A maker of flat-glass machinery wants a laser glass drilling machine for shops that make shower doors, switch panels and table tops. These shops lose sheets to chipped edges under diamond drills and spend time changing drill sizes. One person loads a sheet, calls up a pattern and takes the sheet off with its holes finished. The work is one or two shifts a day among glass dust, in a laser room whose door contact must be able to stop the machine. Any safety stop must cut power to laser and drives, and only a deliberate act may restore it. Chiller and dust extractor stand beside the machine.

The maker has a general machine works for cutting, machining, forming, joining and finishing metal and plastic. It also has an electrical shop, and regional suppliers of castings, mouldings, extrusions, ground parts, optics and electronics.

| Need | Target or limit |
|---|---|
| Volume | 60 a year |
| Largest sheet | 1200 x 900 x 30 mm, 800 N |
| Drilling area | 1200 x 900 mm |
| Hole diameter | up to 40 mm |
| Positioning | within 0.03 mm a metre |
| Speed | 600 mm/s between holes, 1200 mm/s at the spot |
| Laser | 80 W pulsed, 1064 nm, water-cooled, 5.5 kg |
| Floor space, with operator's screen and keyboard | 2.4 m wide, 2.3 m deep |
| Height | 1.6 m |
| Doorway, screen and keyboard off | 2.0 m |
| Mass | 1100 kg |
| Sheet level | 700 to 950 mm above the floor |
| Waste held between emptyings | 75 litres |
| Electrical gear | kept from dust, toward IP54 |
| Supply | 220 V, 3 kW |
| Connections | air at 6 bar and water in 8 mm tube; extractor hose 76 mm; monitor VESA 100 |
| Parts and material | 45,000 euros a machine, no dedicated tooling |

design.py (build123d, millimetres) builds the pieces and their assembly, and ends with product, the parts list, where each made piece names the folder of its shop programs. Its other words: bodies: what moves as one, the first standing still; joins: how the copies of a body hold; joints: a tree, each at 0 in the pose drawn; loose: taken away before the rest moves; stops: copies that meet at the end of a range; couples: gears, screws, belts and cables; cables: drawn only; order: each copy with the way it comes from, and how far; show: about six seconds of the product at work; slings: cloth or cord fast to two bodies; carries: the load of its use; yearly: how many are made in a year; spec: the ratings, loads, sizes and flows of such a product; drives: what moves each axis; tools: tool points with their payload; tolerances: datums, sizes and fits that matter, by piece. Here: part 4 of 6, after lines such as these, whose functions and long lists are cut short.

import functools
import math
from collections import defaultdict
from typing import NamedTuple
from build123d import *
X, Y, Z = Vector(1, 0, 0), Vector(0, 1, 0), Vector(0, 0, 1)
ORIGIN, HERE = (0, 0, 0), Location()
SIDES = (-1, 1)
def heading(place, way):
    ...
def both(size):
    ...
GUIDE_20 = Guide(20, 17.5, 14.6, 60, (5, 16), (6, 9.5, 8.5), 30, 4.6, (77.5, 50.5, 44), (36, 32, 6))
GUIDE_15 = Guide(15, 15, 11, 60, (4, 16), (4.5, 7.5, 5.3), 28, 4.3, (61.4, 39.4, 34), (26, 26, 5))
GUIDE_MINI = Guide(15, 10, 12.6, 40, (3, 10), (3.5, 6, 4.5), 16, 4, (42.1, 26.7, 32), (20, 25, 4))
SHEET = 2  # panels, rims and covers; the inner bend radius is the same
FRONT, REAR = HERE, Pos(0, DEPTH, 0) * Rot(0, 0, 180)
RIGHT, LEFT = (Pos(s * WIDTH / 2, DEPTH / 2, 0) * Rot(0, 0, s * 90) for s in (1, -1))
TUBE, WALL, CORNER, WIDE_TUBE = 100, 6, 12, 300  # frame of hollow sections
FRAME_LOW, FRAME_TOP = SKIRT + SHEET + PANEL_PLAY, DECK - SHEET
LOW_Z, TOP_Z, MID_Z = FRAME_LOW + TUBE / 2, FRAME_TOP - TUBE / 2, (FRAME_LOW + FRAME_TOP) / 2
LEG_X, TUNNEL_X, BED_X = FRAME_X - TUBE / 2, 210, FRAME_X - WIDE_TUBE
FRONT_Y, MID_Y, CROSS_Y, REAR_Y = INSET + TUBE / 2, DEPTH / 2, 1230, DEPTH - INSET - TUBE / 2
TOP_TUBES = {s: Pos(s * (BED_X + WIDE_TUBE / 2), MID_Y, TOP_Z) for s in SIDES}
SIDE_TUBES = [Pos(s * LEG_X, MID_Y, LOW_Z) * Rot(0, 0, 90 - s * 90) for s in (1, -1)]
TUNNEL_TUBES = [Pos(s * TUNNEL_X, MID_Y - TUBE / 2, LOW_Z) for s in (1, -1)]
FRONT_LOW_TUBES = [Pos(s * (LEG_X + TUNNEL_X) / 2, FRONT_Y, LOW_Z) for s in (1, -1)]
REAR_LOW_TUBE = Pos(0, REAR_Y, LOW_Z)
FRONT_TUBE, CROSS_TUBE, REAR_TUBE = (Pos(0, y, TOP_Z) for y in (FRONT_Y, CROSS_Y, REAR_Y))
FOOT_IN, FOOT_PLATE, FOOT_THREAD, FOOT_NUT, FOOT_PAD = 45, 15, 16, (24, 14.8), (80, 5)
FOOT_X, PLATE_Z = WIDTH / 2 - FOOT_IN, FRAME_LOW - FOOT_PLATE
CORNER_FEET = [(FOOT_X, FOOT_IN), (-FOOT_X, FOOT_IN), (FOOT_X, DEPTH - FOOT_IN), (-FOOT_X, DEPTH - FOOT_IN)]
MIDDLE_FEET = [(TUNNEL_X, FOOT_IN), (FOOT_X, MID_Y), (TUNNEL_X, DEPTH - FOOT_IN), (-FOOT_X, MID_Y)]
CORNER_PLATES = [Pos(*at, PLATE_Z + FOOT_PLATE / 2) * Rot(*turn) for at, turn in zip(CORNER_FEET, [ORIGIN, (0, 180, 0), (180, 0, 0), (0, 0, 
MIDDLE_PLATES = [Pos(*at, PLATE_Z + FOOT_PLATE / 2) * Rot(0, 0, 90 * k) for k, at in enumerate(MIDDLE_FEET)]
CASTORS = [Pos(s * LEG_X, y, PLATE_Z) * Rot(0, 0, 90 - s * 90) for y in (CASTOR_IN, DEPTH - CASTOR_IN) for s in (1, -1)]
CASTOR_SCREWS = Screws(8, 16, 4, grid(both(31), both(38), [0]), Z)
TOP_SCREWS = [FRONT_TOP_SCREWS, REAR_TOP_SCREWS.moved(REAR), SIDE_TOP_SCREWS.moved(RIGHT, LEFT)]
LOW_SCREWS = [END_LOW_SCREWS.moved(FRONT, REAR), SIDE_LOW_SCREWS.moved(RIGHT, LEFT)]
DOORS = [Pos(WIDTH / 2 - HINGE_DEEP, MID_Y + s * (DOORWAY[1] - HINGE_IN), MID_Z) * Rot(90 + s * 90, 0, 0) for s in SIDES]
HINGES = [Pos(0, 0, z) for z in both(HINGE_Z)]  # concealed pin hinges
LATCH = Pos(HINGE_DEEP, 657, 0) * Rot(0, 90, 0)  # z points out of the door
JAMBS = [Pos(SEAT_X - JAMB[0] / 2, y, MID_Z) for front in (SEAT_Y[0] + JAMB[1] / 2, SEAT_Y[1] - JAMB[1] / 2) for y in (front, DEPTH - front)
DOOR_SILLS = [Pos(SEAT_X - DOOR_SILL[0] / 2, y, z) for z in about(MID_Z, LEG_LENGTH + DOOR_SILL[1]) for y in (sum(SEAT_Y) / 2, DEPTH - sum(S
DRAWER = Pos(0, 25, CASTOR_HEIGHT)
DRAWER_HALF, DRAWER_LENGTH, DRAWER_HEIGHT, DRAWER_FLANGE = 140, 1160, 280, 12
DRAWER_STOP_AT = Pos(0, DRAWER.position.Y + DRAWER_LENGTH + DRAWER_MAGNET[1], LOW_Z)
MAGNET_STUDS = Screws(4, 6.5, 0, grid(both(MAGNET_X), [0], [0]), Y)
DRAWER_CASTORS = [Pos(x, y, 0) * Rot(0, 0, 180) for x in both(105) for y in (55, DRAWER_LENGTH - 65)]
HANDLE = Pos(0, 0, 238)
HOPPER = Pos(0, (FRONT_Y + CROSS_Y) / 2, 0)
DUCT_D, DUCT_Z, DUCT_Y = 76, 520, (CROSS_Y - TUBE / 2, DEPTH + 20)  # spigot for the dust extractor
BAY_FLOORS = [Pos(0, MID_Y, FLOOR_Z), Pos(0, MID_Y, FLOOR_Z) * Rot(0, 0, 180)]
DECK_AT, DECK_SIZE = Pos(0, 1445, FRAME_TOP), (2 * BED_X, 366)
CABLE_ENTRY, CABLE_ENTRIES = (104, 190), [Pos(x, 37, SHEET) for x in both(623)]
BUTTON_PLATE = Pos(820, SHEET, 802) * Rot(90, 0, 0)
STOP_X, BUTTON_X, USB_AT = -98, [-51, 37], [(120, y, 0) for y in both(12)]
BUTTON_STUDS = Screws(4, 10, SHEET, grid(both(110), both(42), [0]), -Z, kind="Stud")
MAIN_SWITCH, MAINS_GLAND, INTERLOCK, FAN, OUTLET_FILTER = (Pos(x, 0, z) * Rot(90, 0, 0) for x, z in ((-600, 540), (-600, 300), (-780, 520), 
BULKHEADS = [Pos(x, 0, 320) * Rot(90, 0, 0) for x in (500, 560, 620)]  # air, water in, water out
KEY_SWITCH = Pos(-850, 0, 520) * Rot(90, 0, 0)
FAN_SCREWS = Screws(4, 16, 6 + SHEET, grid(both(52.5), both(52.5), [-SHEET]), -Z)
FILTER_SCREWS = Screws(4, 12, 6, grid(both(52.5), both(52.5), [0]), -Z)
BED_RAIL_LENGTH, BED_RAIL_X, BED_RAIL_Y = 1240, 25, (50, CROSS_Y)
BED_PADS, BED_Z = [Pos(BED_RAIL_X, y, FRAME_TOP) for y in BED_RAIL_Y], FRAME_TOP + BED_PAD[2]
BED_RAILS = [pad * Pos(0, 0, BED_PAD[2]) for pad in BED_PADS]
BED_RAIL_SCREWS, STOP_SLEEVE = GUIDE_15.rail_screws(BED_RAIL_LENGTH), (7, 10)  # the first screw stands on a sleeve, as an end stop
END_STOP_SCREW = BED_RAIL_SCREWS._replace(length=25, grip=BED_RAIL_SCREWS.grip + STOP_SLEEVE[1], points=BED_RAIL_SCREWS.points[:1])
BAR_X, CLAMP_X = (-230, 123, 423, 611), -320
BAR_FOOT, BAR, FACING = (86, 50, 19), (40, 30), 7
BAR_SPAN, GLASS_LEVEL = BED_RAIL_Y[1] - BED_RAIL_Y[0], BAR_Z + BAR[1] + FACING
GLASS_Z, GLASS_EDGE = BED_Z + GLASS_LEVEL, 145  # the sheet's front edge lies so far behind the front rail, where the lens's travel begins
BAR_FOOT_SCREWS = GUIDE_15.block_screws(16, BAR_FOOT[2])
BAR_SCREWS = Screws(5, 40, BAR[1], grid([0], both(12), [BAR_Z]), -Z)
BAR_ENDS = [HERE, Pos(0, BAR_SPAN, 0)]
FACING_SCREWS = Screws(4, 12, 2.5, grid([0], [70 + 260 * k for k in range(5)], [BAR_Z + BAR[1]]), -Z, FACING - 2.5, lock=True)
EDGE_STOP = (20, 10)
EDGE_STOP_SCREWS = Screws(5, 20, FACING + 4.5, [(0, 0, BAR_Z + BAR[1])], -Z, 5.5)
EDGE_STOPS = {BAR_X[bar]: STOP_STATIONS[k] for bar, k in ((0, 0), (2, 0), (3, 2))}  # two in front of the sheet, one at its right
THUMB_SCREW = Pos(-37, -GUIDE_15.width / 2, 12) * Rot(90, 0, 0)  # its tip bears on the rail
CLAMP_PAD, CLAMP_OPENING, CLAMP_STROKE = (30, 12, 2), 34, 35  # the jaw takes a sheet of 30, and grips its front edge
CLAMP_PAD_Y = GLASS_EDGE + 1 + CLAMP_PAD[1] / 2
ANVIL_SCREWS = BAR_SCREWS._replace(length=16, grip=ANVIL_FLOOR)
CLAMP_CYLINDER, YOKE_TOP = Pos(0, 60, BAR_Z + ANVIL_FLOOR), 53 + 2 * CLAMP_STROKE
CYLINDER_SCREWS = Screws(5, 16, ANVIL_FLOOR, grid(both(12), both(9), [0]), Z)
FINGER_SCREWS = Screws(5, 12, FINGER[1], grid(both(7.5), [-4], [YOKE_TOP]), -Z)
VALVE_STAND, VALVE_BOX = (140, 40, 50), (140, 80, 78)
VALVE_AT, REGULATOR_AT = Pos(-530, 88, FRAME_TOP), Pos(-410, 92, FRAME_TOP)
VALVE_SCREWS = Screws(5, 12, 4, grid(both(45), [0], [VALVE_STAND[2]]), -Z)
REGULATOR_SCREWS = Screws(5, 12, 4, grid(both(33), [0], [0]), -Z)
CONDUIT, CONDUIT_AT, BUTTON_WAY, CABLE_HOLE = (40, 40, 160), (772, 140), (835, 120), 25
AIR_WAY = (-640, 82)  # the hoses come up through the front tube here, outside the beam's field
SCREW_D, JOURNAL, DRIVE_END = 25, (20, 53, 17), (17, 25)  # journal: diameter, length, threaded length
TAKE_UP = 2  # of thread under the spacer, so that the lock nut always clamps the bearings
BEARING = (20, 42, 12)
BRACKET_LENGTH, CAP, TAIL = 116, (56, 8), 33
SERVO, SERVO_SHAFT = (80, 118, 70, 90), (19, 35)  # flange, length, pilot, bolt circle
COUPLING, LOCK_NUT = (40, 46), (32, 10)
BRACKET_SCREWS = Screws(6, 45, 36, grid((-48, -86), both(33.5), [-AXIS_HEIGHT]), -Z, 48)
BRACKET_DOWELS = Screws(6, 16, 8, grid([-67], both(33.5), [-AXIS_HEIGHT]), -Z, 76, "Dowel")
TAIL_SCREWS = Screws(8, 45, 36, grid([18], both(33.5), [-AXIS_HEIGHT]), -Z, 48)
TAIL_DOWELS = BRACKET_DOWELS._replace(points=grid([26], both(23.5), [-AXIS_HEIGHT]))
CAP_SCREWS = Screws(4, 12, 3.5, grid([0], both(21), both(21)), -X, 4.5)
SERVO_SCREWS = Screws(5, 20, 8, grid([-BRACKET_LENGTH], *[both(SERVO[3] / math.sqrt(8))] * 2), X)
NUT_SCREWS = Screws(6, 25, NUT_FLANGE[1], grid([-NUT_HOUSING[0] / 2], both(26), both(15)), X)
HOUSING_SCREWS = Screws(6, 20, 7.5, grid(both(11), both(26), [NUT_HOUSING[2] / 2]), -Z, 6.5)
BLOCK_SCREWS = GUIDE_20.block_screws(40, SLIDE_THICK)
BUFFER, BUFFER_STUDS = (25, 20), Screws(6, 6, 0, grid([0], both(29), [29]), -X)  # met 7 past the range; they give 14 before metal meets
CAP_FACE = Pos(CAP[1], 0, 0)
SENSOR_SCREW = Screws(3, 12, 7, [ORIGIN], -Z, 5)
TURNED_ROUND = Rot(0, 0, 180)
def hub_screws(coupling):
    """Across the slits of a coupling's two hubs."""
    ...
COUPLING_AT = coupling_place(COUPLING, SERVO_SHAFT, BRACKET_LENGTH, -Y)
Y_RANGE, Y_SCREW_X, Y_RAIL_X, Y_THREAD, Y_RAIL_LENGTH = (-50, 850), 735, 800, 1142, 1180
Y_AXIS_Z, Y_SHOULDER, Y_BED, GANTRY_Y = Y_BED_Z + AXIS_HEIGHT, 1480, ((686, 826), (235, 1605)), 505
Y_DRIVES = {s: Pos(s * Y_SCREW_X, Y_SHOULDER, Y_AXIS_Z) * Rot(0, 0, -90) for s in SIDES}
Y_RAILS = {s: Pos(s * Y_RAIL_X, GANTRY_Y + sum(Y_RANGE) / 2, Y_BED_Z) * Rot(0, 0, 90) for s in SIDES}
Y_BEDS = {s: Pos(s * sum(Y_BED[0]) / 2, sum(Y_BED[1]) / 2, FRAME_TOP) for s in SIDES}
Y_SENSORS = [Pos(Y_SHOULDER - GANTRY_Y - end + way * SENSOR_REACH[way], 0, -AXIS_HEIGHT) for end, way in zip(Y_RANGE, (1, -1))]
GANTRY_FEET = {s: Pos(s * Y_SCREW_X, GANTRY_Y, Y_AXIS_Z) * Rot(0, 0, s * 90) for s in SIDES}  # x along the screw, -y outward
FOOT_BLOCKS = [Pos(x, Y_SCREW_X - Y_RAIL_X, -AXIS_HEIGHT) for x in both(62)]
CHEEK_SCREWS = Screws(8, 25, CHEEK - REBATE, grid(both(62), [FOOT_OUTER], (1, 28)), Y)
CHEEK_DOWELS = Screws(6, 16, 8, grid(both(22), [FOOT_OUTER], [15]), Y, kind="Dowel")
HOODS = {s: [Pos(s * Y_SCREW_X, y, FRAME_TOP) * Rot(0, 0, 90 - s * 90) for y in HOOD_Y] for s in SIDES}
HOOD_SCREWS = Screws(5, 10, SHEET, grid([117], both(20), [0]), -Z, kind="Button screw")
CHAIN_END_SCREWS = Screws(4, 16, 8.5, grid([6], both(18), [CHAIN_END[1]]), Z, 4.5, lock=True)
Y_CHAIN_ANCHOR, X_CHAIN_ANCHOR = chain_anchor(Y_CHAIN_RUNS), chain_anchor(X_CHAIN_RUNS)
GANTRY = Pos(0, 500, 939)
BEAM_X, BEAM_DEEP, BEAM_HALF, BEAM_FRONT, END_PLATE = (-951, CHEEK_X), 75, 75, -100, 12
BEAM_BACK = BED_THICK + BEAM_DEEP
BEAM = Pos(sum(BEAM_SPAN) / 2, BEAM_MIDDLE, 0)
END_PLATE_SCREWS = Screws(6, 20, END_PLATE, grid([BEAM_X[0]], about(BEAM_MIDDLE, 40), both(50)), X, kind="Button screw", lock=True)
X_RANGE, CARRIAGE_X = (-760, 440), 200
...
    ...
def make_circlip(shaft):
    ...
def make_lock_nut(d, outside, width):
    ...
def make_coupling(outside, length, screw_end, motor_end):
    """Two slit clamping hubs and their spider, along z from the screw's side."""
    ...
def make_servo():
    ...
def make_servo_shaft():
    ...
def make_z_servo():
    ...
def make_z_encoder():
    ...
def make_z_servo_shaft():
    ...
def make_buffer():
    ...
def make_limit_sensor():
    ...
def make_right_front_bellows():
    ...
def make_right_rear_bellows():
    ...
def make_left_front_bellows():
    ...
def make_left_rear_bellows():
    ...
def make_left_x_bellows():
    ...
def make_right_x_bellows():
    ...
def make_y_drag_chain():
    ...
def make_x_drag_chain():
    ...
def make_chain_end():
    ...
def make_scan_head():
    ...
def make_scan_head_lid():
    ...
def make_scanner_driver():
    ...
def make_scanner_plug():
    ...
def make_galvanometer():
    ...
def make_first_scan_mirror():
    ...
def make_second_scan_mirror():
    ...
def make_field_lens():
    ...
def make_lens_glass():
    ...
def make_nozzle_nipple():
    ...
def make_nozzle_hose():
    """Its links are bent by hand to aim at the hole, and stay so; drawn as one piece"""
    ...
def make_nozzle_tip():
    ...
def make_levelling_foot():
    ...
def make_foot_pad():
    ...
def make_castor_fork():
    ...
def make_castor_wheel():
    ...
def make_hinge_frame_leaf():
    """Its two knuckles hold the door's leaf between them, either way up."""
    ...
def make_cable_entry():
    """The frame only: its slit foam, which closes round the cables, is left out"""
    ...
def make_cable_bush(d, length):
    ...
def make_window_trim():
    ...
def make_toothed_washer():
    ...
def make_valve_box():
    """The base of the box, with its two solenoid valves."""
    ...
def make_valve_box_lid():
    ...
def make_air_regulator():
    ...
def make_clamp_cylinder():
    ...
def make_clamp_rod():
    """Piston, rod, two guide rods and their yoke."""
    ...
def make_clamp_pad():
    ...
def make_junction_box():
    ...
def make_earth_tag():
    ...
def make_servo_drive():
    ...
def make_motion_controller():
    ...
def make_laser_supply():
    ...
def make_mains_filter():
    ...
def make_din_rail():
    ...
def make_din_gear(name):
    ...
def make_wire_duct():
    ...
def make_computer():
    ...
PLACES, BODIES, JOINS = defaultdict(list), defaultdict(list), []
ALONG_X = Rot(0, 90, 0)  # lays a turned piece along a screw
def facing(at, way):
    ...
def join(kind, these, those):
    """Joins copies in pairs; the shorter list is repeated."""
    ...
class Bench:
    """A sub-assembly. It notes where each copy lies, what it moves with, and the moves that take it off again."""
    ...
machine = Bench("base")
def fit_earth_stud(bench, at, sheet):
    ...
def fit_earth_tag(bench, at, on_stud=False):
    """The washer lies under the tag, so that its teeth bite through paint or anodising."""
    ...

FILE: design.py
def weld_frame():
    """The welded frame is stress-relieved; then both Y beds and both bed pads are milled in one clamping, and it is painted.
    Seams of the floors, tunnel, hopper and deck are stitch-welded and sealed against dust; the sealant is not drawn"""
    sides = machine.put("Side tube", SIDE_TUBES)
    rear = machine.put("Rear low tube", REAR_LOW_TUBE, Z * 120)
    tunnels = machine.put("Tunnel tube", TUNNEL_TUBES, Z * 120)
    fronts = machine.put("Front low tube", FRONT_LOW_TUBES, Z * 120)
    join("weld", sides + tunnels, rear)
    join("weld", sides + tunnels, fronts)
    join("weld", machine.put("Drawer stop", DRAWER_STOP_AT, Z * 120), tunnels)
    join("weld", machine.put("Corner plate", CORNER_PLATES, -Z * 30), sides)
    join("weld", machine.put("Foot plate", MIDDLE_PLATES, -Z * 30), [tunnels[0], sides[0], *rear, sides[1]])
    floors = machine.put_clinched("Right floor", BAY_FLOORS[0], [screws.moved(BAY_FLOORS[0]) for screws in FLOOR_NUTS], Z * 60) + machine.put("Left floor", BAY_FLOORS[1], Z * 60)
    join("weld", floors, sides + tunnels)

    right = machine.put("Leg", [Pos(LEG_X, y, MID_Z) for y in (FRONT_Y, REAR_Y, MID_Y)], Z * 240)
    left = machine.put("Leg", [Pos(-LEG_X, y, MID_Z) * TURNED_ROUND for y in (FRONT_Y, MID_Y, REAR_Y)], Z * 240)
    inner = machine.put("Leg", [Pos(x, y, MID_Z) for x, y in ((TUNNEL_X, FRONT_Y), (-TUNNEL_X, FRONT_Y), (TUNNEL_X, REAR_Y))], Z * 240)
    roof = machine.put("Tunnel roof", HERE, Z * 460)
    join("weld", roof, floors + rear)
    jambs = machine.put("Door jamb", JAMBS, X * 40)
    tops = machine.put("Right top tube", TOP_TUBES[1], Z * 60) + machine.put("Left top tube", TOP_TUBES[-1], Z * 60)
    front, cross, back = (machine.put(name, at, Z * 120) for name, at in (("Front tube", FRONT_TUBE), ("Cross tube", CROSS_TUBE), ("Rear tube", REAR_TUBE)))
    for legs, low, top in zip((right, left), sides, tops):
        join("weld", legs, [low])
        join("weld", legs, [top])
        join("weld", front + cross + back, [top])
    join("weld", jambs, sides[:1])
    join("weld", jambs, tops[:1])
    join("weld", machine.put("Plate bar", GEAR_BARS, -X * 40), [floors[0], tops[0]])
    join("weld", machine.put("Door sill", DOOR_SILLS, X * 40), sides[:1] * 2 + tops[:1] * 2)
    for door, leg in zip(DOORS, right):
        join("weld", machine.put("Hinge frame leaf", [door * hinge for hinge in HINGES], X * 40), [leg])
    join("weld", inner, tunnels + rear)
    join("weld", inner, front * 2 + back)
    for at, leg in zip([*LEG_EARTHS, FRAME_EARTH], right):
        fit_earth_stud(machine, at, leg)

    ends = machine.put("Hopper front", Pos(0, FRONT_Y + TUBE / 2, 0), Z * 420) + machine.put("Hopper back", Pos(0, DUCT_Y[0] - SHEET, 0), Z * 420)
    slopes = machine.put("Hopper slope", [HOPPER, HOPPER * TURNED_ROUND], Z * 420)
    edges = machine.put("Hopper ledge", HOPPER, Z * 120) + machine.put_clinched("Y chain tray", HOPPER, [Y_CHAIN_ANCHOR.moved(Y_CHAIN)], Z * 130)
    join("weld", ends, front + cross)
    join("weld", slopes * 2, ends[:1] * 2 + ends[1:] * 2)
    join("weld", edges * 2, slopes + tops)
    join("weld", ends + slopes, roof)
    join("weld", machine.put("Dust duct", Pos(0, DUCT_Y[0], DUCT_Z), Y * 560), ends[1:])
    join("weld", machine.put("Rear deck", DECK_AT, Z * 30), cross + back)
    join("weld", machine.put("Bed pad", BED_PADS, Z * 30), front + cross)
    join("weld", machine.put("Conduit", Pos(*CONDUIT_AT, FRAME_TOP + CONDUIT[2] / 2), Z * 30), tops[:1])
    join("weld", machine.put("Valve stand", VALVE_AT * Pos(0, 0, VALVE_STAND[2] / 2), Z * 30), front)
    join("weld", machine.put("Right rail bed", Y_BEDS[1], Z * 30) + machine.put("Left rail bed", Y_BEDS[-1], Z * 30), tops)


def fit_feet():
    """Until now the frame stands on trestles, so that a straight driver reaches the screws under it."""
    machine.unit(["Castor fork", "Castor wheel"], CASTORS, -Z * 8)
    machine.screw(CASTOR_SCREWS.moved(*CASTORS))
    for k, at in enumerate(CORNER_FEET + MIDDLE_FEET):
        foot = Bench("base", Pos(*at, 0))
        foot.unit(["Levelling foot", "Foot pad"])
        foot.put("Foot nut", Pos(0, 0, PLATE_Z - FOOT_NUT[1]), Z * 70)
        machine.bring(f"foot {k + 1}", foot, -Z * 50)


def fit_electrics():
    gear = Bench("base", GEAR_PLATE)
    plate = gear.clinch("Electrical plate", GEAR_PLATE.inverse(), *GEAR_NUTS)
    for name, (size, places) in zip(("Servo drive", "Motion controller", "Laser supply", "Mains filter"), SCREWED_GEAR):
        gear.put(name, places, Z * 170)
        gear.screw(gear_screws(size).moved(*places))
    din_rail = gear.put("DIN rail", DIN_AT, Z * 60)
    gear.screw(DIN_SCREWS.moved(DIN_AT))
    fit_earth_tag(gear, PLATE_EARTH)
    join("snap", gear.put("Window trim", HERE, Z * 40), plate)
    gear.put("Wire duct", WIRE_DUCT_AT, Z * 160)
    gear.screw(WIRE_DUCT_SCREWS.moved(WIRE_DUCT_AT))
    gear.put("Standoff", [Pos(at) for at in BOARD_SCREWS.moved(BOARD_AT).back(-STANDOFF)], Z * 40)
    gear.put("Interface board", BOARD_AT * Pos(0, 0, STANDOFF), Z * 40)
    gear.screw(BOARD_SCREWS.moved(BOARD_AT))
    machine.bring("switchgear", gear, Y * 1120)
    machine.screw(GEAR_BAR_SCREWS.moved(*GEAR_BARS))
    for name, size in DIN_GEAR.items():
        join("snap", machine.put(name, [GEAR_PLATE * DIN_AT * Pos(x, 0, 0) for x in size[3]], X * 320), din_rail)
    join("snap", machine.put("Frame cable bush", [Pos(*at, FRAME_TOP) for at in (CONDUIT_AT, BUTTON_WAY, AIR_WAY)], Z * 280), ["Right top tube-1"] * 2 + ["Front tube-1"])
    join("snap", machine.put("Cable entry", [DECK_AT * at for at in CABLE_ENTRIES], Z * 30), ["Rear deck-1"])
    for at in (*LEG_EARTHS, FRAME_EARTH):
        fit_earth_tag(machine, at, on_stud=True)
    machine.put("Computer", COMPUTER_AT, X * 600)
    machine.screw(COMPUTER_SCREWS.moved(COMPUTER_AT))


CARRIERS = {CLAMP_X: "clamp carrier", **{x: f"bar {k + 1}" for k, x in enumerate(BAR_X)}}


def build_clamp(frame):
    clamp = Bench(CARRIERS[CLAMP_X], frame)
    anvil = clamp.put("Clamp anvil")
    join("glue", clamp.put("Clamp pad", Pos(0, CLAMP_PAD_Y, GLASS_LEVEL - CLAMP_PAD[2]), Z * 20), anvil)
    clamp.step(clamp.lay("Clamp cylinder", CLAMP_CYLINDER) + clamp.lay("Clamp rod", CLAMP_CYLINDER, "clamp"), Z * 60)
    clamp.screw(CYLINDER_SCREWS.moved(CLAMP_CYLINDER))
    finger = clamp.put("Clamp finger", HERE, Z * 80, body="clamp")
    clamp.screw(FINGER_SCREWS.moved(CLAMP_CYLINDER), body="clamp")
    join("glue", clamp.put("Clamp pad", Pos(0, CLAMP_PAD_Y, GLASS_LEVEL + CLAMP_OPENING), -Z * 10, Y * 40, body="clamp"), finger)
    return clamp

def fit_bed():
    machine.put("Bed rail", BED_RAILS, Z * 40)
    machine.screw(BED_RAIL_SCREWS._replace(points=BED_RAIL_SCREWS.points[1:]).moved(*BED_RAILS))
    off_the_rail = BED_RAIL_X - BED_RAIL_LENGTH / 2 - GUIDE_15.block[0] / 2 - 3
    for x in (*BAR_X[::-1], CLAMP_X):
        ends = BAR_ENDS if x in BAR_X else BAR_ENDS[:1]
        bar = Bench(CARRIERS[x], Pos(x, BED_RAIL_Y[0], BED_Z))
        bar.put("Bed rail block", ends, X * (off_the_rail - x), Z * 80)
        machine.steps += bar.steps
    machine.put("Stop sleeve", [Pos(at) for at in END_STOP_SCREW.moved(*BED_RAILS).back(BED_RAIL_SCREWS.grip)], Z * 30)
    machine.screw(END_STOP_SCREW.moved(*BED_RAILS))
    for x in (*BAR_X, CLAMP_X):
        ends = BAR_ENDS if x in BAR_X else BAR_ENDS[:1]
        bar = Bench(CARRIERS[x], Pos(x, BED_RAIL_Y[0], BED_Z))
        for k, end in enumerate(ends):
            foot = Bench(bar.body, bar.frame * end)
            foot.put("Bar foot")
            foot.put("Thumb screw", THUMB_SCREW, -Y * 30)
            bar.bring(f"{bar.body} foot {k + 1}", foot, Z * 60)
        bar.screw(BAR_FOOT_SCREWS.moved(*ends))
        if x in BAR_X:
            bar.put("Support bar", HERE, Z * 60)
            bar.screw(BAR_SCREWS.moved(*ends))
            bar.put("Bar facing", HERE, Z * 60)
            bar.screw(FACING_SCREWS)
        if x in EDGE_STOPS:
            bar.put("Edge stop", EDGE_STOPS[x] * Pos(EDGE_STOP_SCREWS.back(FACING)[0]), Z * 40)
            bar.screw(EDGE_STOP_SCREWS.moved(EDGE_STOPS[x]))
        if x == CLAMP_X:
            bar.bring("clamp", build_clamp(bar.frame), Z * 80)
            bar.screw(ANVIL_SCREWS)
        machine.steps += bar.steps
    machine.put("Valve box", VALVE_AT, Z * 60)
    machine.screw(VALVE_SCREWS.moved(VALVE_AT))
    machine.put("Valve box lid", VALVE_AT, Z * 90)
    machine.put("Air regulator", REGULATOR_AT, Z * 120)
    machine.screw(REGULATOR_SCREWS.moved(REGULATOR_AT))


def fit_bearing(bench, name, size, x, spindle, move):
    """A ball bearing on a ball screw; its inner ring turns with the spindle."""
    at = Pos(x, 0, 0) * ALONG_X
    inner = bench.lay(f"{name} inner ring", at, spindle)
    bench.step(inner + bench.lay(f"{name} outer ring", at), move)
    return inner


def build_spindle(axis, frame, body, rider, spindle, thread, nut):
    """A ball screw with its nut. The floating bearing is pressed on now, while the bare screw can stand on the anvil."""
    bench = Bench(body, frame)
    name, size, clip = ("Z tail bearing", Z_TAIL_BEARING, "Z circlip") if axis == "Z" else ("Tail bearing", BEARING, "Circlip")
    screw = bench.lay(f"{axis} ball screw", HERE, spindle)
    bench.step(screw + bench.lay(f"{axis} ball nut", nut, rider))
    join("press", fit_bearing(bench, name, size, thread, spindle, X * 30), screw)  # the journals come ground to k5, and are drawn at their nominal size
    join("snap", bench.put(clip, Pos(thread + size[2] + 0.05, 0, 0) * ALONG_X, X * 20, body=spindle), screw)
    return bench, screw


def fit_drive_end(bench, prefix, bearing, journal, coupling, bracket_length, screw, spindle, turn=HERE):
    """Spacer, lock nut, coupling and servo, all through the bracket's far end."""
    out, motor = -X * bracket_length, Pos(-bracket_length, 0, 0) * turn
    nut_face, hubs_at = journal[2] - journal[1] - TAKE_UP, Z_COUPLING_AT if prefix else COUPLING_AT
    names = [f"{prefix}{name}".capitalize() for name in ("bearing spacer", "lock nut", "coupling", "servo", "servo shaft")]
    bench.put(names[0], Pos(nut_face, 0, 0) * ALONG_X, out, body=spindle)
    bench.put(names[1], facing((nut_face, 0, 0), -X), out, body=spindle)
    hubs = bench.put(names[2], hubs_at, out, body=spindle)
    shaft = bench.lay(names[4], motor, spindle)
    bench.step(bench.lay(names[3], motor) + shaft + (bench.lay("Z encoder", motor) if prefix else []), -X * 60)
    bench.screw(hub_screws(coupling).moved(hubs_at), body=spindle)
    join("clamp", hubs, screw + shaft)


def build_drive(axis, frame, body, rider, spindle, thread, nut_at, turn=HERE):
    """The ball screw drive of X or Y, with its nut housing."""
    drive, nut, tail = Bench(body, frame), Pos(nut_at, 0, 0), Pos(thread, 0, 0)
    drive.put("Motor bracket")
    rings = [fit_bearing(drive, "Fixed bearing", BEARING, -k * BEARING[2], spindle, X * 40) for k in (2, 1)]
    drive.put("Bearing cap", HERE, X * 30)
    drive.screw(CAP_SCREWS)
    drive.put("Buffer", [facing(at, X) for at in BUFFER_STUDS.moved(CAP_FACE).points], X * 30)
    aside, screw = build_spindle(axis, frame, body, rider, spindle, thread, nut)
    drive.bring(f"{spindle} and nut", aside, X * 100)
    join("press", sum(rings, []), screw)  # a sleeve through the bracket's open end backs the inner rings
    drive.put("Nut housing", nut, X * (thread - nut_at + 70), body=rider)
    drive.screw(NUT_SCREWS.moved(nut), body=rider)
    fit_drive_end(drive, "", BEARING, JOURNAL, COUPLING, BRACKET_LENGTH, screw, spindle, turn)
    drive.screw(SERVO_SCREWS)
    drive.put("Tail support", tail, X * 40)
    drive.put("Buffer", [facing(at, -X) for at in BUFFER_STUDS.moved(tail * TURNED_ROUND).points], -X * 20, Z * 60)
    return drive


def mount_drive(bench, title, drive, bed, frame, thread, sensors):
    if sensors:
        bench.put("Limit sensor", [frame * at for at in sensors], heading(frame, Z) * 40)
        bench.screw(SENSOR_SCREW.moved(*(frame * at for at in sensors)))
    bench.bring(title, drive, heading(frame, Z) * 130)
    bench.screw(BRACKET_SCREWS.moved(frame), TAIL_SCREWS.moved(frame * Pos(thread, 0, 0)))
    bench.dowel(BRACKET_DOWELS.moved(frame), bed)
    bench.dowel(TAIL_DOWELS.moved(frame * Pos(thread, 0, 0)), bed)


def fit_y_axis():
    for s, side in ((1, "right"), (-1, "left")):
        machine.put("Y rail", Y_RAILS[s], Z * 40)
        machine.screw(GUIDE_20.rail_screws(Y_RAIL_LENGTH).moved(Y_RAILS[s]))
        blocks = [GANTRY_FEET[s] * at for at in FOOT_BLOCKS]
        for at in sorted(blocks, key=lambda at: -at.position.Y):
            machine.put("Y rail block", at, Y * (Y_RAILS[s].position.Y - Y_RAIL_LENGTH / 2 - at.position.Y - 45), Z * 60, body="gantry")
        drive = build_drive("Y", Y_DRIVES[s], "base", "gantry", f"{side} y screw", Y_THREAD, Y_SHOULDER - GANTRY_Y, Rot(90 + s * 90, 0, 0))
        mount_drive(machine, f"{side} y drive", drive, f"{side.capitalize()} rail bed-1", Y_DRIVES[s], Y_THREAD, Y_SENSORS if s > 0 else [])
        foot = machine.put("Gantry foot", GANTRY_FEET[s], Z * 80, body="gantry")
        machine.screw(BLOCK_SCREWS.moved(*blocks), HOUSING_SCREWS.moved(GANTRY_FEET[s]), body="gantry")
        hoods = machine.put("Bellows hood", HOODS[s], Z * 130)
        machine.screw(HOOD_SCREWS.moved(*HOODS[s]))
        for end, hood in zip(("front", "rear"), hoods):
            bellows = machine.put(f"{side.capitalize()} {end} bellows", GANTRY_FEET[s], Z * 130)
            join("glue", bellows, [hood, *foot])  # self-adhesive hook-and-loop tape, which opens by hand
            SLINGS.append([*bellows, "base", "gantry"])
    SLINGS.append([*machine.put("Y drag chain", Y_CHAIN, Z * 200), "base", "gantry"])
    machine.screw(Y_CHAIN_ANCHOR.moved(Y_CHAIN))


def build_strip(place):
    strip = Bench("gantry", GANTRY * place)
    sheet = strip.put("Beam strip")
    join("weld", strip.put("Bellows guide", HERE, -Z * 30), sheet)
    return strip


def build_gantry():
    """The welded beam is stress-relieved; then its rail bed and both cheeks' rebates are milled in one clamping."""
    gantry = Bench("gantry", GANTRY)
    beam = gantry.put("Beam", BEAM)
    for name, move in (("X rail bed", -Y * 40), ("Right cheek", X * 40), ("Left cheek", (Y - Z) * 150), ("Beam cap", -X * 40)):
        join("weld", gantry.put(name, HERE, move), beam)
    join("weld", gantry.put_clinched("X chain tray", HERE, [X_CHAIN_ANCHOR.moved(X_CHAIN)], Y * 40), beam)
    fit_earth_tag(gantry, BEAM_EARTH)
    for name, (x, _, z) in (("Motor cable bush", MOTOR_CABLE_AT), ("Sensor cable bush", SENSOR_CABLE_AT)):
        join("snap", gantry.put(name, facing((x, BEAM_BACK, z), Y), Y * 110), beam)
    gantry.put("X rail", X_RAILS, -Y * 130)
    gantry.screw(GUIDE_20.rail_screws(X_RAIL_LENGTH).moved(*X_RAILS))
    saddle_at = GANTRY.inverse() * CARRIAGE * SADDLE
    blocks, rail_end = [saddle_at * at for at in SADDLE_BLOCKS], X_RAILS[0].position.X - X_RAIL_LENGTH / 2
    for pair in (blocks[2:], blocks[:2]):
        gantry.put("X rail block", pair, X * (rail_end - pair[0].position.X - 45), -Y * 130, body="carriage")
    drive = build_drive("X", GANTRY * X_DRIVE, "gantry", "carriage", "x screw", X_THREAD, CARRIAGE_X - X_SHOULDER)
    mount_drive(gantry, "x drive", drive, "X rail bed-1", X_DRIVE, X_THREAD, X_SENSORS)
    saddle = gantry.put("Saddle", saddle_at, -Y * 100, body="carriage")
    gantry.screw(BLOCK_SCREWS.moved(*blocks), HOUSING_SCREWS.moved(saddle_at), body="carriage")
    gantry.put("Beam end plate", HERE, -X * 40)
    gantry.screw(END_PLATE_SCREWS)
    gantry.bring("lower strip", build_strip(STRIPS[1]), -Y * 160)
    gantry.screw(LOW_STRIP_SCREWS.moved(STRIPS[1]))
    gantry.put_clinched("Motor cover", HERE, [MOTOR_COVER_SCREWS], -Y * 60)
    gantry.screw(MOTOR_COVER_SCREWS)
    for name, end in (("Left X bellows", "Motor cover-1"), ("Right X bellows", "Right cheek-1")):
        bellows = gantry.put(name, HERE, Z * 170)
        join("glue", bellows, [end, *saddle])  # hook-and-loop tape
        SLINGS.append([*bellows, "gantry", "carriage"])
    gantry.bring("upper strip", build_strip(STRIPS[0]), Z * 40)
    gantry.put("Strip clamp", [Pos(at) for at in STRIP_SCREWS.moved(STRIPS[0]).back(SHEET)], Z * 30)
    gantry.screw(STRIP_SCREWS.moved(STRIPS[0]))
    end = GANTRY.inverse() * Y_CHAIN_END
    join("snap", gantry.put("Y chain end", end, -Z * 30), ["Y drag chain-1"])
    gantry.screw(CHAIN_END_SCREWS.moved(end))
    gantry.put("Junction box", JUNCTION_AT, Z * 50)
    gantry.screw(JUNCTION_SCREWS.moved(JUNCTION_AT))
    gantry.put("Mast foot stud", MAST * Pos(0, 0, MAST_STUDS[0] - MAST_THREAD.length), Z * 30)  # both studs with thread lock
    gantry.put("Mast", MAST, Z * 30)
    gantry.put("Mast head stud", MAST * Pos(0, 0, MAST_BAR[1] + MAST_STUDS[1] - MAST_THREAD.length), Z * 30)
    bow = MAST * Pos(0, 0, MAST_LENGTH - MAST_SADDLE[1] + 2)
    gantry.put("Mast nut", bow * facing(-Z * MAST_FLAT, -Z), Z * 50)
    gantry.put("Mast saddle", bow, Z * 60)
    SLINGS.append([*gantry.put("X drag chain", X_CHAIN, Z * 220), "gantry", "carriage"])
    gantry.screw(X_CHAIN_ANCHOR.moved(X_CHAIN))
    machine.bring("gantry", gantry, Z * 200)
    machine.put("Cheek shim", GANTRY_FEET[-1], -Y * 220, body="gantry")  # ground to the gap that is measured here
    for s, foot in zip((1, -1), ("Gantry foot-1", "Gantry foot-2")):
        machine.screw(CHEEK_SCREWS.moved(GANTRY_FEET[s]), body="gantry")
        machine.dowel(CHEEK_DOWELS.moved(GANTRY_FEET[s]), foot, body="gantry")


def fit_z_axis(carriage):
    carriage.put("Z channel", HERE, -Y * 80)
    carriage.screw(Z_CHANNEL_SCREWS)
    carriage.dowel(Z_CHANNEL_DOWELS, "Carriage plate-1")
    for dowels in Z_DRIVE_DOWELS:
        carriage.locate(dowels, "Z channel-1", -dowels.way)
    carriage.put("Z rail", Z_RAILS, -Y * 80)
    carriage.screw(GUIDE_MINI.rail_screws(Z_RAIL_LENGTH).moved(*Z_RAILS))
    blocks = [Z_SLIDE * at for at in Z_BLOCKS]
    carriage.put("Z rail block", blocks, Z * 230, -Y * 80, body="z slide")
    for at in Z_SENSORS:
        carriage.put("Limit sensor", at, -X * 30)
        carriage.screw(SENSOR_SCREW.moved(at))

    drive, slide, tail = Bench("carriage", CARRIAGE * Z_DRIVE), Z_DRIVE.inverse() * Z_SLIDE, Pos(Z_THREAD, 0, 0)
    drive.put("Z motor bracket")
    rings = [fit_bearing(drive, "Z fixed bearing", Z_BEARING, -k * Z_BEARING[2], "z screw", X * 30) for k in (2, 1)]
    drive.put("Z bearing cap", HERE, X * 30)
    drive.screw(Z_CAP_SCREWS)
    spindle, screw = build_spindle("Z", drive.frame, "carriage", "z slide", "z screw", Z_THREAD, slide)
    spindle.put("Z carriage", slide, -X * 290, body="z slide")
    spindle.screw(Z_NUT_SCREWS.moved(slide), body="z slide")
    drive.bring("z spindle", spindle, X * 70)
    join("press", sum(rings, []), screw)
    fit_drive_end(drive, "Z ", Z_BEARING, Z_JOURNAL, Z_COUPLING, Z_BRACKET_LENGTH, screw, "z screw", Rot(180, 0, 0))
    drive.screw(Z_SERVO_SCREWS)
    drive.put("Z tail support", tail, X * 40)
    carriage.bring("z drive", drive, -Y * 100)
    carriage.screw(Z_BRACKET_SCREWS.moved(Z_DRIVE), Z_TAIL_SCREWS.moved(Z_DRIVE * tail))
    carriage.screw(Z_BLOCK_SCREWS.moved(*blocks), body="z slide")
    carriage.put("Z cover", Z_DRIVE, -Y * 40)
    carriage.screw(Z_COVER_SCREWS.moved(Z_DRIVE))


def build_fold(name, body, at, mount, port):
    """A mirror housing with its mirror and its collar."""
    fold, up = Bench(body, CARRIAGE * at), heading(mount, Z)
    housing = fold.put(f"{name} mirror housing")
    fold.put("Mount ring", mount * Pos(0, 0, MOUNT_SEAT + MOUNT_GAP / 2), up * 30)
    fold.unit(["Mirror mount", "Fold mirror"], mount, up * 90)
    fold.screw(TILT_SCREWS.moved(mount), MOUNT_SCREWS.moved(mount))
    join("glue", fold.put("Bellows collar", facing(-up * port, -up), -up * 20), housing)
    return fold


def fit_beam_bellows(carriage):
    boot = Bench("carriage", CARRIAGE * BEAM_BELLOWS_AT)
    bellows = boot.put("Beam bellows")
    clips = boot.put("Hose clip", Pos(0, 0, CUFF[1] / 2), -Z * 20, body="z slide") + boot.put("Hose clip", Pos(0, 0, BEAM_BELLOWS_LENGTH - CUFF[1] / 2), Z * 20)
    carriage.bring("beam bellows", boot, Z * 40)
    join("press", bellows, ["Bellows collar-1", "Bellows collar-2"])  # each cuff is pushed over its neck, and clipped
    join("clamp", bellows, clips)
    SLINGS.append([*bellows, "carriage", "z slide"])


def fit_head(carriage):
    carriage.put("Slide plate", HERE, -Y * 40, body="z slide")
    carriage.screw(SLIDE_PLATE_SCREWS.moved(Z_SLIDE), body="z slide")
    carriage.dowel(SLIDE_PLATE_DOWELS.moved(Z_SLIDE), "Z carriage-1", body="z slide")
    guard = Bench("z slide", CARRIAGE)
    guard.put("Lens guard")
    guard.put("Guard pad", [facing(at, -Z) for at in GUARD_PAD_SCREWS.points], -Z * 30)
    guard.screw(GUARD_PAD_SCREWS)
    carriage.bring("lens guard", guard, -Y * 60)
    carriage.screw(GUARD_SCREWS, body="z slide")

    head = Bench("z slide", CARRIAGE * SCAN)
    parts = [copy for name in ("Scan head", "Scan head lid", "Scanner driver", "Scanner plug") for copy in head.lay(name)] + head.lay("Galvanometer", GALVOS)
    head.step(parts + head.lay("First scan mirror", GALVOS[0], "first mirror") + head.lay("Second scan mirror", GALVOS[1], "second mirror"))
    head.unit(["Field lens", "Lens glass"], LENS, -Z * 30)
    head.put("Head adapter", HERE, X * 60)
    head.screw(SCAN_SCREWS)
    head.locate(SCAN_DOWELS, "Head adapter-1", SCAN_DOWELS.way)
    head.put("Nozzle holder", HERE, -X * 30)
    head.screw(HOLDER_SCREWS)
    head.unit(["Nozzle nipple", "Nozzle hose", "Nozzle tip"], NOZZLE, -Z * 30)
    head.put("Air fitting", AIR_FITTING, Y * 10, -X * 30)
    carriage.bring("head", head, -Y * 130)
    carriage.screw(ADAPTER_SCREWS.moved(SCAN), body="z slide")
    carriage.dowel(ADAPTER_DOWELS.moved(SCAN), "Slide plate-1", body="z slide")
    carriage.bring("lower fold", build_fold("Lower", "z slide", LOWER_FOLD, LOWER_MOUNT, LOWER_HOUSING[2][1]), X * 60)
    carriage.screw(LOWER_SCREWS.moved(LOWER_FOLD), body="z slide")
    carriage.dowel(LOWER_DOWELS.moved(LOWER_FOLD), "Head adapter-1", body="z slide")


def fit_carriage():
    carriage = Bench("carriage", CARRIAGE)
    carriage.put("Carriage plate", HERE, -Y * 60)
    carriage.screw(RIB_SCREWS)
    carriage.dowel(RIB_DOWELS, "Saddle-1")
    fit_earth_tag(carriage, CARRIAGE_EARTH)
    carriage.put("Window plate", WINDOW_PLATES, Z * 130)
    carriage.screw(WINDOW_SCREWS.moved(*WINDOW_PLATES))
    hanger = Bench("carriage", CARRIAGE)
    hanger.clinch("Chain hanger", HERE, CHAIN_END_SCREWS.moved(X_CHAIN_END))
    join("snap", hanger.put("X chain end", X_CHAIN_END, -Z * 30), ["X drag chain-1"])
    hanger.screw(CHAIN_END_SCREWS.moved(X_CHAIN_END))
    carriage.bring("chain hanger", hanger, Z * 140)
    carriage.screw(HANGER_SCREWS.moved(WINDOW_PLATES[1]))
    fit_z_axis(carriage)
    fit_head(carriage)

    shelf = Bench("carriage", CARRIAGE)
    shelf.put("Shelf")
    shelf.put("Optics bulkhead", BULKHEAD_AT, Z * 30)
    shelf.put("Optics cradle", CRADLES, Z * 30)
    shelf.screw(BULKHEAD_SCREWS.moved(BULKHEAD_AT), CRADLE_SCREWS.moved(*CRADLES))
    shelf.dowel(BULKHEAD_DOWELS.moved(BULKHEAD_AT), "Optics bulkhead-1")
    join("glue", shelf.put("Dust ring", BULKHEAD_AT * Pos(0, BULKHEAD[1], 0), Y * 20), ["Optics bulkhead-1"])
    carriage.bring("shelf", shelf, Z * 140)
    carriage.screw(SHELF_SCREWS.moved(*WINDOW_PLATES), SHELF_FRONT_SCREWS)
    carriage.dowel(SHELF_DOWELS, "Carriage plate-1")
    optics = Bench("carriage", CARRIAGE)
    output = optics.put("Output head", OUTPUT_AT)
    optics.put("Beam expander", OUTPUT_AT, -Y * 30)
    carriage.bring("output head", optics, Z * 80)
    join("clamp", carriage.put("Optics cap", CRADLES, Z * 50), output)
    carriage.screw(CRADLE_CAP_SCREWS.moved(*CRADLES))
    carriage.put("Laser source", LASER_AT, Z * 100)
    carriage.screw(LASER_SCREWS.moved(LASER_AT))
    fit_beam_bellows(carriage)
    carriage.bring("upper fold", build_fold("Upper", "carriage", UPPER_FOLD, HERE, -UPPER_HOUSING[2][0]), Z * 200)
    carriage.screw(UPPER_SCREWS.moved(UPPER_FOLD))
    carriage.dowel(UPPER_DOWELS.moved(UPPER_FOLD), "Optics bulkhead-1")
    carriage.put("Laser cover", HERE, Z * 120)
    carriage.screw(*COVER_SCREWS)
    machine.steps += carriage.steps


def fit_doors():
    for frame, stud, body in zip(DOORS, DOOR_EARTHS, ("front door", "rear door")):
        door, stud = Bench(body, frame), frame.inverse() * stud
        leaf = door.put("Door")
        fit_earth_stud(door, stud, leaf[0])
        join("weld", door.put("Hinge door leaf", HINGES, -X * 40), leaf)
        join("glue", door.put("Door gasket", HERE, -X * 40), leaf)
        fit_earth_tag(door, stud, on_stud=True)
        door.step(door.lay("Latch barrel", LATCH) + door.lay("Latch lever", LATCH, f"{body} latch"), X * 60)
        door.put("Latch nut", LATCH, -X * 60)
        door.put("Latch tongue", LATCH, -X * 20, body=f"{body} latch")
        machine.bring(body, door, heading(frame, -Y) * 16, X * 80)
        machine.put("Hinge pin", [Pos((frame * hinge).position) for hinge in HINGES], Z * 40, heading(frame, -Y) * 20, X * 40)


def fit_switch(bench, names, places):
    """A 22 mm panel switch: barrel and actuator from outside, nut and contacts from inside."""
    out = heading(places[0], Z)
    bench.step(bench.lay(names[0], places) + [copy for name, at in zip(names[3:], places) for copy in bench.lay(name, at)], out * 40)
    for name in names[1:3]:
        bench.put(name, places, -out * 40)


def fit_skin():
    rear = Bench("base", REAR)
    sheet, stud = rear.clinch("Rear panel", HERE, FILTER_SCREWS.moved(OUTLET_FILTER)), REAR.inverse() * PANEL_EARTH
    fit_earth_stud(rear, stud, sheet[0])
    fit_earth_tag(rear, stud, on_stud=True)
    fit_switch(rear, ("Switch barrel", "Switch nut", "Switch contacts", "Switch knob"), [MAIN_SWITCH])
    fit_switch(rear, ("Key switch barrel", "Key switch nut", "Key switch contacts", "Key switch lock"), [KEY_SWITCH])
    for name, nut, places in (("Mains gland", "Gland nut", MAINS_GLAND), ("Interlock socket", "Socket nut", INTERLOCK), ("Bulkhead union", "Union nut", BULKHEADS)):
        rear.put(name, places, -Y * 40)
        rear.put(nut, places, Y * 60)
    rear.unit(["Fan frame", "Fan rotor"], FAN, Y * 60)
    rear.put("Vent grille", [FAN, OUTLET_FILTER], -Y * 30)
    rear.screw(FAN_SCREWS.moved(FAN), FILTER_SCREWS.moved(OUTLET_FILTER))
    machine.put("Door panel", RIGHT, X * 90)
    machine.put("Left panel", LEFT, -X * 90)
    machine.put("Front panel", FRONT, -Y * 90)
    machine.bring("rear panel", rear, Y * 90)
    machine.screw(*LOW_SCREWS)

    desk = Bench("base")
    face = desk.put("Right front rim")
    join("press", desk.screw(BUTTON_STUDS.moved(BUTTON_PLATE)), face)
    plate = desk.put("Button plate", BUTTON_PLATE, Y * 90)
    desk.put("Stud nut", [BUTTON_PLATE * facing(at, -Z) for at in BUTTON_STUDS.back(-SHEET)], Y * 90)
    fit_switch(desk, ("Stop button barrel", "Stop button nut", "Stop button contacts", "Stop button head"), [BUTTON_PLATE * Pos(STOP_X, 0, 0)])
    fit_switch(desk, ("Button barrel", "Button nut", "Button contacts", *["Red button"] * 2), [BUTTON_PLATE * Pos(x, 0, 0) for x in BUTTON_X])
    join("snap", desk.put("USB socket", [BUTTON_PLATE * Pos(*at) for at in USB_AT], -Y * 40), plate)
    for name, at in (("Side rim", RIGHT), ("Side rim", LEFT), ("Rear rim", REAR), ("Left front rim", FRONT)):
        machine.put(name, at, heading(at, -Y) * 90)
    machine.bring("button rim", desk, -Y * 90)
    machine.screw(*TOP_SCREWS)


def fit_console():
    post = Bench("base", POST_AT)
    post.put("Post")
    post.put("Post foot", HERE, -Z * 30)
    post.screw(POST_SCREWS)
    machine.bring("post", post, Z * 170)
    machine.screw(POST_FOOT_SCREWS.moved(POST_AT))
    machine.put("Slot nut", [ARM_AT * Pos(0, y, 0) for y in both(POST / 4)], Z * 190)
    machine.put("Console arm", ARM_AT, X * 60)
    machine.screw(ARM_SCREWS.moved(ARM_AT))
    console = Bench("base", CONSOLE)
    strap = console.put("Console strap")
    tray = console.put("Keyboard tray", KEY_TRAY, Z * 40)
    join("weld", tray, strap)
    console.unit(["Monitor", "Monitor screen"], MONITOR, -Y * 60)
    console.screw(MONITOR_SCREWS.moved(MONITOR))
    forward = heading(CONSOLE, -Y)
    machine.bring("console", console, forward * 120)
    machine.screw(STRAP_SCREWS.moved(CONSOLE))
    for name, at in (("Keyboard", KEYBOARD_AT), ("Mouse", MOUSE_AT)):
        join("rests", machine.put(name, CONSOLE * KEY_TRAY * at, Z * 50, forward * 120), tray)

def fit_drawer():
    machine.put("Drawer magnet", [facing(at, -Y) for at in MAGNET_STUDS.moved(DRAWER_STOP_AT).points], -Y * 30)
    drawer = Bench("drawer", DRAWER)
    pan = drawer.clinch("Drawer pan", HERE, *DRAWER_NUTS)
    for s in SIDES:
        join("weld", drawer.put("Drawer side", Pos(s * DRAWER_HALF, DRAWER_LENGTH / 2, 0) * Rot(0, 0, 90 - s * 90), X * s * 40), pan)
    drawer.unit(["Drawer castor fork", "Drawer castor wheel"], DRAWER_CASTORS, -Z * 30)
    drawer.unit(["Handle plate", "Handle bail", "Handle grip"], HANDLE, -Y * 30)
    drawer.screw(*DRAWER_NUTS)
    machine.bring("drawer", drawer, -Y * (DRAWER_LENGTH + 60))


SLINGS = []
for stage in (weld_frame, fit_electrics, fit_bed, fit_y_axis, build_gantry, fit_carriage, fit_doors, fit_skin, fit_feet, fit_console, fit_drawer):
    stage()
GLASS_AT = Pos(BAR_X[3] - EDGE_STOP[0] / 2, BED_RAIL_Y[0] + GLASS_EDGE, GLASS_Z)
machine.put("Glass sheet", GLASS_AT, Z * 8, Y * 700, Z * 100, body="glass")

if __name__ == "__main__":
    assembly = Compound(children=[
        *[at * make_side_tube() for at in PLACES["Side tube"]],  # Side tube
        *[at * make_rear_low_tube() for at in PLACES["Rear low tube"]],  # Rear low tube
        *[at * make_tunnel_tube() for at in PLACES["Tunnel tube"]],  # Tunnel tube
        *[at * make_front_low_tube() for at in PLACES["Front low tube"]],  # Front low tube
        *[at * make_drawer_stop() for at in PLACES["Drawer stop"]],  # Drawer stop
        *[at * make_corner_plate() for at in PLACES["Corner plate"]],  # Corner plate
        *[at * make_foot_plate() for at in PLACES["Foot plate"]],  # Foot plate
        *[at * make_right_floor() for at in PLACES["Right floor"]],  # Right floor
        *[at * make_clinch_nut(4) for at in PLACES["Clinch nut M4"]],  # Clinch nut M4
        *[at * make_left_floor() for at in PLACES["Left floor"]],  # Left floor
        *[at * make_leg() for at in PLACES["Leg"]],  # Leg
        *[at * make_tunnel_roof() for at in PLACES["Tunnel roof"]],  # Tunnel roof
        *[at * make_door_jamb() for at in PLACES["Door jamb"]],  # Door jamb
        *[at * make_right_top_tube() for at in PLACES["Right top tube"]],  # Right top tube
        *[at * make_left_top_tube() for at in PLACES["Left top tube"]],  # Left top tube
        *[at * make_front_tube() for at in PLACES["Front tube"]],  # Front tube
        *[at * make_cross_tube() for at in PLACES["Cross tube"]],  # Cross tube
        *[at * make_rear_tube() for at in PLACES["Rear tube"]],  # Rear tube
        *[at * make_door_sill() for at in PLACES["Door sill"]],  # Door sill
        *[at * make_plate_bar() for at in PLACES["Plate bar"]],  # Plate bar
        *[at * make_hinge_frame_leaf() for at in PLACES["Hinge frame leaf"]],  # Hinge frame leaf
        *[at * make_weld_stud() for at in PLACES["Weld stud"]],  # Weld stud
        *[at * make_hopper_front() for at in PLACES["Hopper front"]],  # Hopper front
        *[at * make_hopper_back() for at in PLACES["Hopper back"]],  # Hopper back
        *[at * make_hopper_slope() for at in PLACES["Hopper slope"]],  # Hopper slope
        *[at * make_hopper_ledge() for at in PLACES["Hopper ledge"]],  # Hopper ledge
        *[at * make_dust_duct() for at in PLACES["Dust duct"]],  # Dust duct
        *[at * make_rear_deck() for at in PLACES["Rear deck"]],  # Rear deck
        *[at * make_y_chain_tray() for at in PLACES["Y chain tray"]],  # Y chain tray
        *[at * make_bed_pad() for at in PLACES["Bed pad"]],  # Bed pad
        *[at * make_conduit() for at in PLACES["Conduit"]],  # Conduit
        *[at * make_valve_stand() for at in PLACES["Valve stand"]],  # Valve stand
        *[at * make_right_rail_bed() for at in PLACES["Right rail bed"]],  # Right rail bed
        *[at * make_left_rail_bed() for at in PLACES["Left rail bed"]],  # Left rail bed
        *[at * make_castor_fork() for at in PLACES["Castor fork"]],  # Castor fork
        *[at * make_castor_wheel() for at in PLACES["Castor wheel"]],  # Castor wheel
        *[at * make_levelling_foot() for at in PLACES["Levelling foot"]],  # Levelling foot
        *[at * make_foot_pad() for at in PLACES["Foot pad"]],  # Foot pad
        *[at * make_foot_nut() for at in PLACES["Foot nut"]],  # Foot nut
        *[at * make_electrical_plate() for at in PLACES["Electrical plate"]],  # Electrical plate
        *[at * make_clinch_nut(3) for at in PLACES["Clinch nut M3"]],  # Clinch nut M3
        *[at * make_servo_drive() for at in PLACES["Servo drive"]],  # Servo drive
        *[at * make_motion_controller() for at in PLACES["Motion controller"]],  # Motion controller
        *[at * make_laser_supply() for at in PLACES["Laser supply"]],  # Laser supply
        *[at * make_mains_filter() for at in PLACES["Mains filter"]],  # Mains filter
        *[at * make_din_rail() for at in PLACES["DIN rail"]],  # DIN rail
        *[at * make_earth_tag() for at in PLACES["Earth tag"]],  # Earth tag
        *[at * make_toothed_washer() for at in PLACES["Toothed washer"]],  # Toothed washer
        *[at * make_window_trim() for at in PLACES["Window trim"]],  # Window trim
        *[at * make_wire_duct() for at in PLACES["Wire duct"]],  # Wire duct
        *[at * make_standoff() for at in PLACES["Standoff"]],  # Standoff
        *[at * make_interface_board() for at in PLACES["Interface board"]],  # Interface board
        *[at * make_din_gear("Main breaker") for at in PLACES["Main breaker"]],  # Main breaker
        *[at * make_din_gear("Control breaker") for at in PLACES["Control breaker"]],  # Control breaker
        *[at * make_din_gear("Contactor") for at in PLACES["Contactor"]],  # Contactor
        *[at * make_din_gear("Safety relay") for at in PLACES["Safety relay"]],  # Safety relay
        *[at * make_din_gear("Control supply") for at in PLACES["Control supply"]],  # Control supply
        *[at * make_din_gear("Scanner supply") for at in PLACES["Scanner supply"]],  # Scanner supply
        *[at * make_din_gear("Terminal row") for at in PLACES["Terminal row"]],  # Terminal row
        *[at * make_cable_bush(CABLE_HOLE, TUBE) for at in PLACES["Frame cable bush"]],  # Frame cable bush
        *[at * make_cable_entry() for at in PLACES["Cable entry"]],  # Cable entry
        *[at * make_stud_nut() for at in PLACES["Stud nut"]],  # Stud nut
        *[at * make_computer() for at in PLACES["Computer"]],  # Computer
        *[at * make_bed_rail() for at in PLACES["Bed rail"]],  # Bed rail
        *[at * make_bed_rail_block() for at in PLACES["Bed rail block"]],  # Bed rail block
        *[at * make_stop_sleeve() for at in PLACES["Stop sleeve"]],  # Stop sleeve
        *[at * make_bar_foot() for at in PLACES["Bar foot"]],  # Bar foot
        *[at * make_thumb_screw() for at in PLACES["Thumb screw"]],  # Thumb screw
        *[at * make_support_bar() for at in PLACES["Support bar"]],  # Support bar
        *[at * make_bar_facing() for at in PLACES["Bar facing"]],  # Bar facing
        *[at * make_edge_stop() for at in PLACES["Edge stop"]],  # Edge stop
        *[at * make_clamp_anvil() for at in PLACES["Clamp anvil"]],  # Clamp anvil
        *[at * make_clamp_pad() for at in PLACES["Clamp pad"]],  # Clamp pad
        *[at * make_clamp_cylinder() for at in PLACES["Clamp cylinder"]],  # Clamp cylinder
        *[at * make_clamp_rod() for at in PLACES["Clamp rod"]],  # Clamp rod
        *[at * make_clamp_finger() for at in PLACES["Clamp finger"]],  # Clamp finger
        *[at * make_valve_box() for at in PLACES["Valve box"]],  # Valve box
        *[at * make_valve_box_lid() for at in PLACES["Valve box lid"]],  # Valve box lid
        *[at * make_air_regulator() for at in PLACES["Air regulator"]],  # Air regulator
        *[at * make_y_rail() for at in PLACES["Y rail"]],  # Y rail
        *[at * make_rail_block() for at in PLACES["Y rail block"]],  # Y rail block
        *[at * make_motor_bracket() for at in PLACES["Motor bracket"]],  # Motor bracket
        *[at * make_inner_ring(*BEARING) for at in PLACES["Fixed bearing inner ring"]],  # Fixed bearing inner ring
        *[at * make_outer_ring(*BEARING) for at in PLACES["Fixed bearing outer ring"]],  # Fixed bearing outer ring
        *[at * make_bearing_cap() for at in PLACES["Bearing cap"]],  # Bearing cap
        *[at * make_buffer() for at in PLACES["Buffer"]],  # Buffer
        *[at * make_y_ball_screw() for at in PLACES["Y ball screw"]],  # Y ball screw
        *[at * make_ball_nut() for at in PLACES["Y ball nut"]],  # Y ball nut
        *[at * make_nut_housing() for at in PLACES["Nut housing"]],  # Nut housing
        *[at * make_bearing_spacer() for at in PLACES["Bearing spacer"]],  # Bearing spacer
        *[at * make_lock_nut(JOURNAL[0], *LOCK_NUT) for at in PLACES["Lock nut"]],  # Lock nut
        *[at * make_coupling(*COUPLING, DRIVE_END[0], SERVO_SHAFT[0]) for at in PLACES["Coupling"]],  # Coupling
        *[at * make_servo_shaft() for at in PLACES["Servo shaft"]],  # Servo shaft
        *[at * make_servo() for at in PLACES["Servo"]],  # Servo
        *[at * make_inner_ring(*BEARING) for at in PLACES["Tail bearing inner ring"]],  # Tail bearing inner ring
        *[at * make_outer_ring(*BEARING) for at in PLACES["Tail bearing outer ring"]],  # Tail bearing outer ring
        *[at * make_circlip(BEARING[0]) for at in PLACES["Circlip"]],  # Circlip
        *[at * make_tail_support() for at in PLACES["Tail support"]],  # Tail support
        *[at * make_limit_sensor() for at in PLACES["Limit sensor"]],  # Limit sensor
        *[at * make_dowel(6, 16) for at in PLACES["Dowel"]],  # Dowel
        *[at * make_dowel(4, 16) for at in PLACES["Small dowel"]],  # Small dowel
        *[at * make_diamond_pin(6) for at in PLACES["Diamond pin"]],  # Diamond pin
        *[at * make_diamond_pin(4) for at in PLACES["Small diamond pin"]],  # Small diamond pin
        *[at * make_gantry_foot() for at in PLACES["Gantry foot"]],  # Gantry foot
        *[at * make_cheek_shim() for at in PLACES["Cheek shim"]],  # Cheek shim
        *[at * make_bellows_hood() for at in PLACES["Bellows hood"]],  # Bellows hood
        *[at * make_right_front_bellows() for at in PLACES["Right front bellows"]],  # Right front bellows
        *[at * make_right_rear_bellows() for at in PLACES["Right rear bellows"]],  # Right rear bellows
        *[at * make_left_front_bellows() for at in PLACES["Left front bellows"]],  # Left front bellows
        *[at * make_left_rear_bellows() for at in PLACES["Left rear bellows"]],  # Left rear bellows
        *[at * make_y_drag_chain() for at in PLACES["Y drag chain"]],  # Y drag chain
        *[at * make_beam() for at in PLACES["Beam"]],  # Beam
        *[at * make_x_rail_bed() for at in PLACES["X rail bed"]],  # X rail bed
        *[at * make_right_cheek() for at in PLACES["Right cheek"]],  # Right cheek
        *[at * make_left_cheek() for at in PLACES["Left cheek"]],  # Left cheek
        *[at * make_beam_cap() for at in PLACES["Beam cap"]],  # Beam cap
        *[at * make_x_chain_tray() for at in PLACES["X chain tray"]],  # X chain tray
        *[at * make_cable_bush(CABLE_HOLE, BEAM_DEEP) for at in PLACES["Motor cable bush"]],  # Motor cable bush
        *[at * make_cable_bush(SENSOR_HOLE, BEAM_BACK) for at in PLACES["Sensor cable bush"]],  # Sensor cable bush
        *[at * make_x_rail() for at in PLACES["X rail"]],  # X rail
        *[at * make_rail_block() for at in PLACES["X rail block"]],  # X rail block
        *[at * make_x_ball_screw() for at in PLACES["X ball screw"]],  # X ball screw
        *[at * make_ball_nut() for at in PLACES["X ball nut"]],  # X ball nut
        *[at * make_saddle() for at in PLACES["Saddle"]],  # Saddle
        *[at * make_left_x_bellows() for at in PLACES["Left X bellows"]],  # Left X bellows
        *[at * make_right_x_bellows() for at in PLACES["Right X bellows"]],  # Right X bellows
        *[at * make_beam_end_plate() for at in PLACES["Beam end plate"]],  # Beam end plate
        *[at * make_motor_cover() for at in PLACES["Motor cover"]],  # Motor cover
        *[at * make_beam_strip() for at in PLACES["Beam strip"]],  # Beam strip
        *[at * make_bellows_guide() for at in PLACES["Bellows guide"]],  # Bellows guide
        *[at * make_strip_clamp() for at in PLACES["Strip clamp"]],  # Strip clamp
        *[at * make_chain_end() for at in PLACES["Y chain end"]],  # Y chain end
        *[at * make_junction_box() for at in PLACES["Junction box"]],  # Junction box
        *[at * make_threaded_rod(MAST_THREAD.d, MAST_STUDS[0]) for at in PLACES["Mast foot stud"]],  # Mast foot stud
        *[at * make_mast() for at in PLACES["Mast"]],  # Mast
        *[at * make_threaded_rod(MAST_THREAD.d, MAST_STUDS[1]) for at in PLACES["Mast head stud"]],  # Mast head stud
        *[at * make_mast_nut() for at in PLACES["Mast nut"]],  # Mast nut
        *[at * make_mast_saddle() for at in PLACES["Mast saddle"]],  # Mast saddle
        *[at * make_x_drag_chain() for at in PLACES["X drag chain"]],  # X drag chain
        *[at * make_carriage_plate() for at in PLACES["Carriage plate"]],  # Carriage plate
        *[at * make_window_plate() for at in PLACES["Window plate"]],  # Window plate
        *[at * make_chain_hanger() for at in PLACES["Chain hanger"]],  # Chain hanger
        *[at * make_chain_end() for at in PLACES["X chain end"]],  # X chain end
        *[at * make_z_channel() for at in PLACES["Z channel"]],  # Z channel
        *[at * make_z_rail() for at in PLACES["Z rail"]],  # Z rail
        *[at * make_z_rail_block() for at in PLACES["Z rail block"]],  # Z rail block
        *[at * make_z_motor_bracket() for at in PLACES["Z motor bracket"]],  # Z motor bracket
        *[at * make_inner_ring(*Z_BEARING) for at in PLACES["Z fixed bearing inner ring"]],  # Z fixed bearing inner ring
        *[at * make_outer_ring(*Z_BEARING) for at in PLACES["Z fixed bearing outer ring"]],  # Z fixed bearing outer ring
        *[at * make_z_bearing_cap() for at in PLACES["Z bearing cap"]],  # Z bearing cap
        *[at * make_z_ball_screw() for at in PLACES["Z ball screw"]],  # Z ball screw
        *[at * make_z_ball_nut() for at in PLACES["Z ball nut"]],  # Z ball nut
        *[at * make_z_carriage() for at in PLACES["Z carriage"]],  # Z carriage
        *[at * make_z_bearing_spacer() for at in PLACES["Z bearing spacer"]],  # Z bearing spacer
        *[at * make_lock_nut(Z_JOURNAL[0], *Z_LOCK_NUT) for at in PLACES["Z lock nut"]],  # Z lock nut
        *[at * make_coupling(*Z_COUPLING, Z_DRIVE_END[0], Z_SERVO_SHAFT[0]) for at in PLACES["Z coupling"]],  # Z coupling
        *[at * make_z_servo_shaft() for at in PLACES["Z servo shaft"]],  # Z servo shaft
        *[at * make_z_servo() for at in PLACES["Z servo"]],  # Z servo
        *[at * make_z_encoder() for at in PLACES["Z encoder"]],  # Z encoder
        *[at * make_inner_ring(*Z_TAIL_BEARING) for at in PLACES["Z tail bearing inner ring"]],  # Z tail bearing inner ring
        *[at * make_outer_ring(*Z_TAIL_BEARING) for at in PLACES["Z tail bearing outer ring"]],  # Z tail bearing outer ring
        *[at * make_circlip(Z_TAIL_BEARING[0]) for at in PLACES["Z circlip"]],  # Z circlip
        *[at * make_z_tail_support() for at in PLACES["Z tail support"]],  # Z tail support
        *[at * make_z_cover() for at in PLACES["Z cover"]],  # Z cover
        *[at * make_slide_plate() for at in PLACES["Slide plate"]],  # Slide plate
        *[at * make_lens_guard() for at in PLACES["Lens guard"]],  # Lens guard
        *[at * make_guard_pad() for at in PLACES["Guard pad"]],  # Guard pad
        *[at * make_scan_head() for at in PLACES["Scan head"]],  # Scan head
        *[at * make_scan_head_lid() for at in PLACES["Scan head lid"]],  # Scan head lid
        *[at * make_scanner_driver() for at in PLACES["Scanner driver"]],  # Scanner driver
        *[at * make_scanner_plug() for at in PLACES["Scanner plug"]],  # Scanner plug
        *[at * make_galvanometer() for at in PLACES["Galvanometer"]],  # Galvanometer
        *[at * make_first_scan_mirror() for at in PLACES["First scan mirror"]],  # First scan mirror
        *[at * make_second_scan_mirror() for at in PLACES["Second scan mirror"]],  # Second scan mirror
        *[at * make_field_lens() for at in PLACES["Field lens"]],  # Field lens
        *[at * make_lens_glass() for at in PLACES["Lens glass"]],  # Lens glass
        *[at * make_head_adapter() for at in PLACES["Head adapter"]],  # Head adapter
        *[at * make_nozzle_holder() for at in PLACES["Nozzle holder"]],  # Nozzle holder
        *[at * make_nozzle_nipple() for at in PLACES["Nozzle nipple"]],  # Nozzle nipple
        *[at * make_nozzle_hose() for at in PLACES["Nozzle hose"]],  # Nozzle hose
        *[at * make_nozzle_tip() for at in PLACES["Nozzle tip"]],  # Nozzle tip
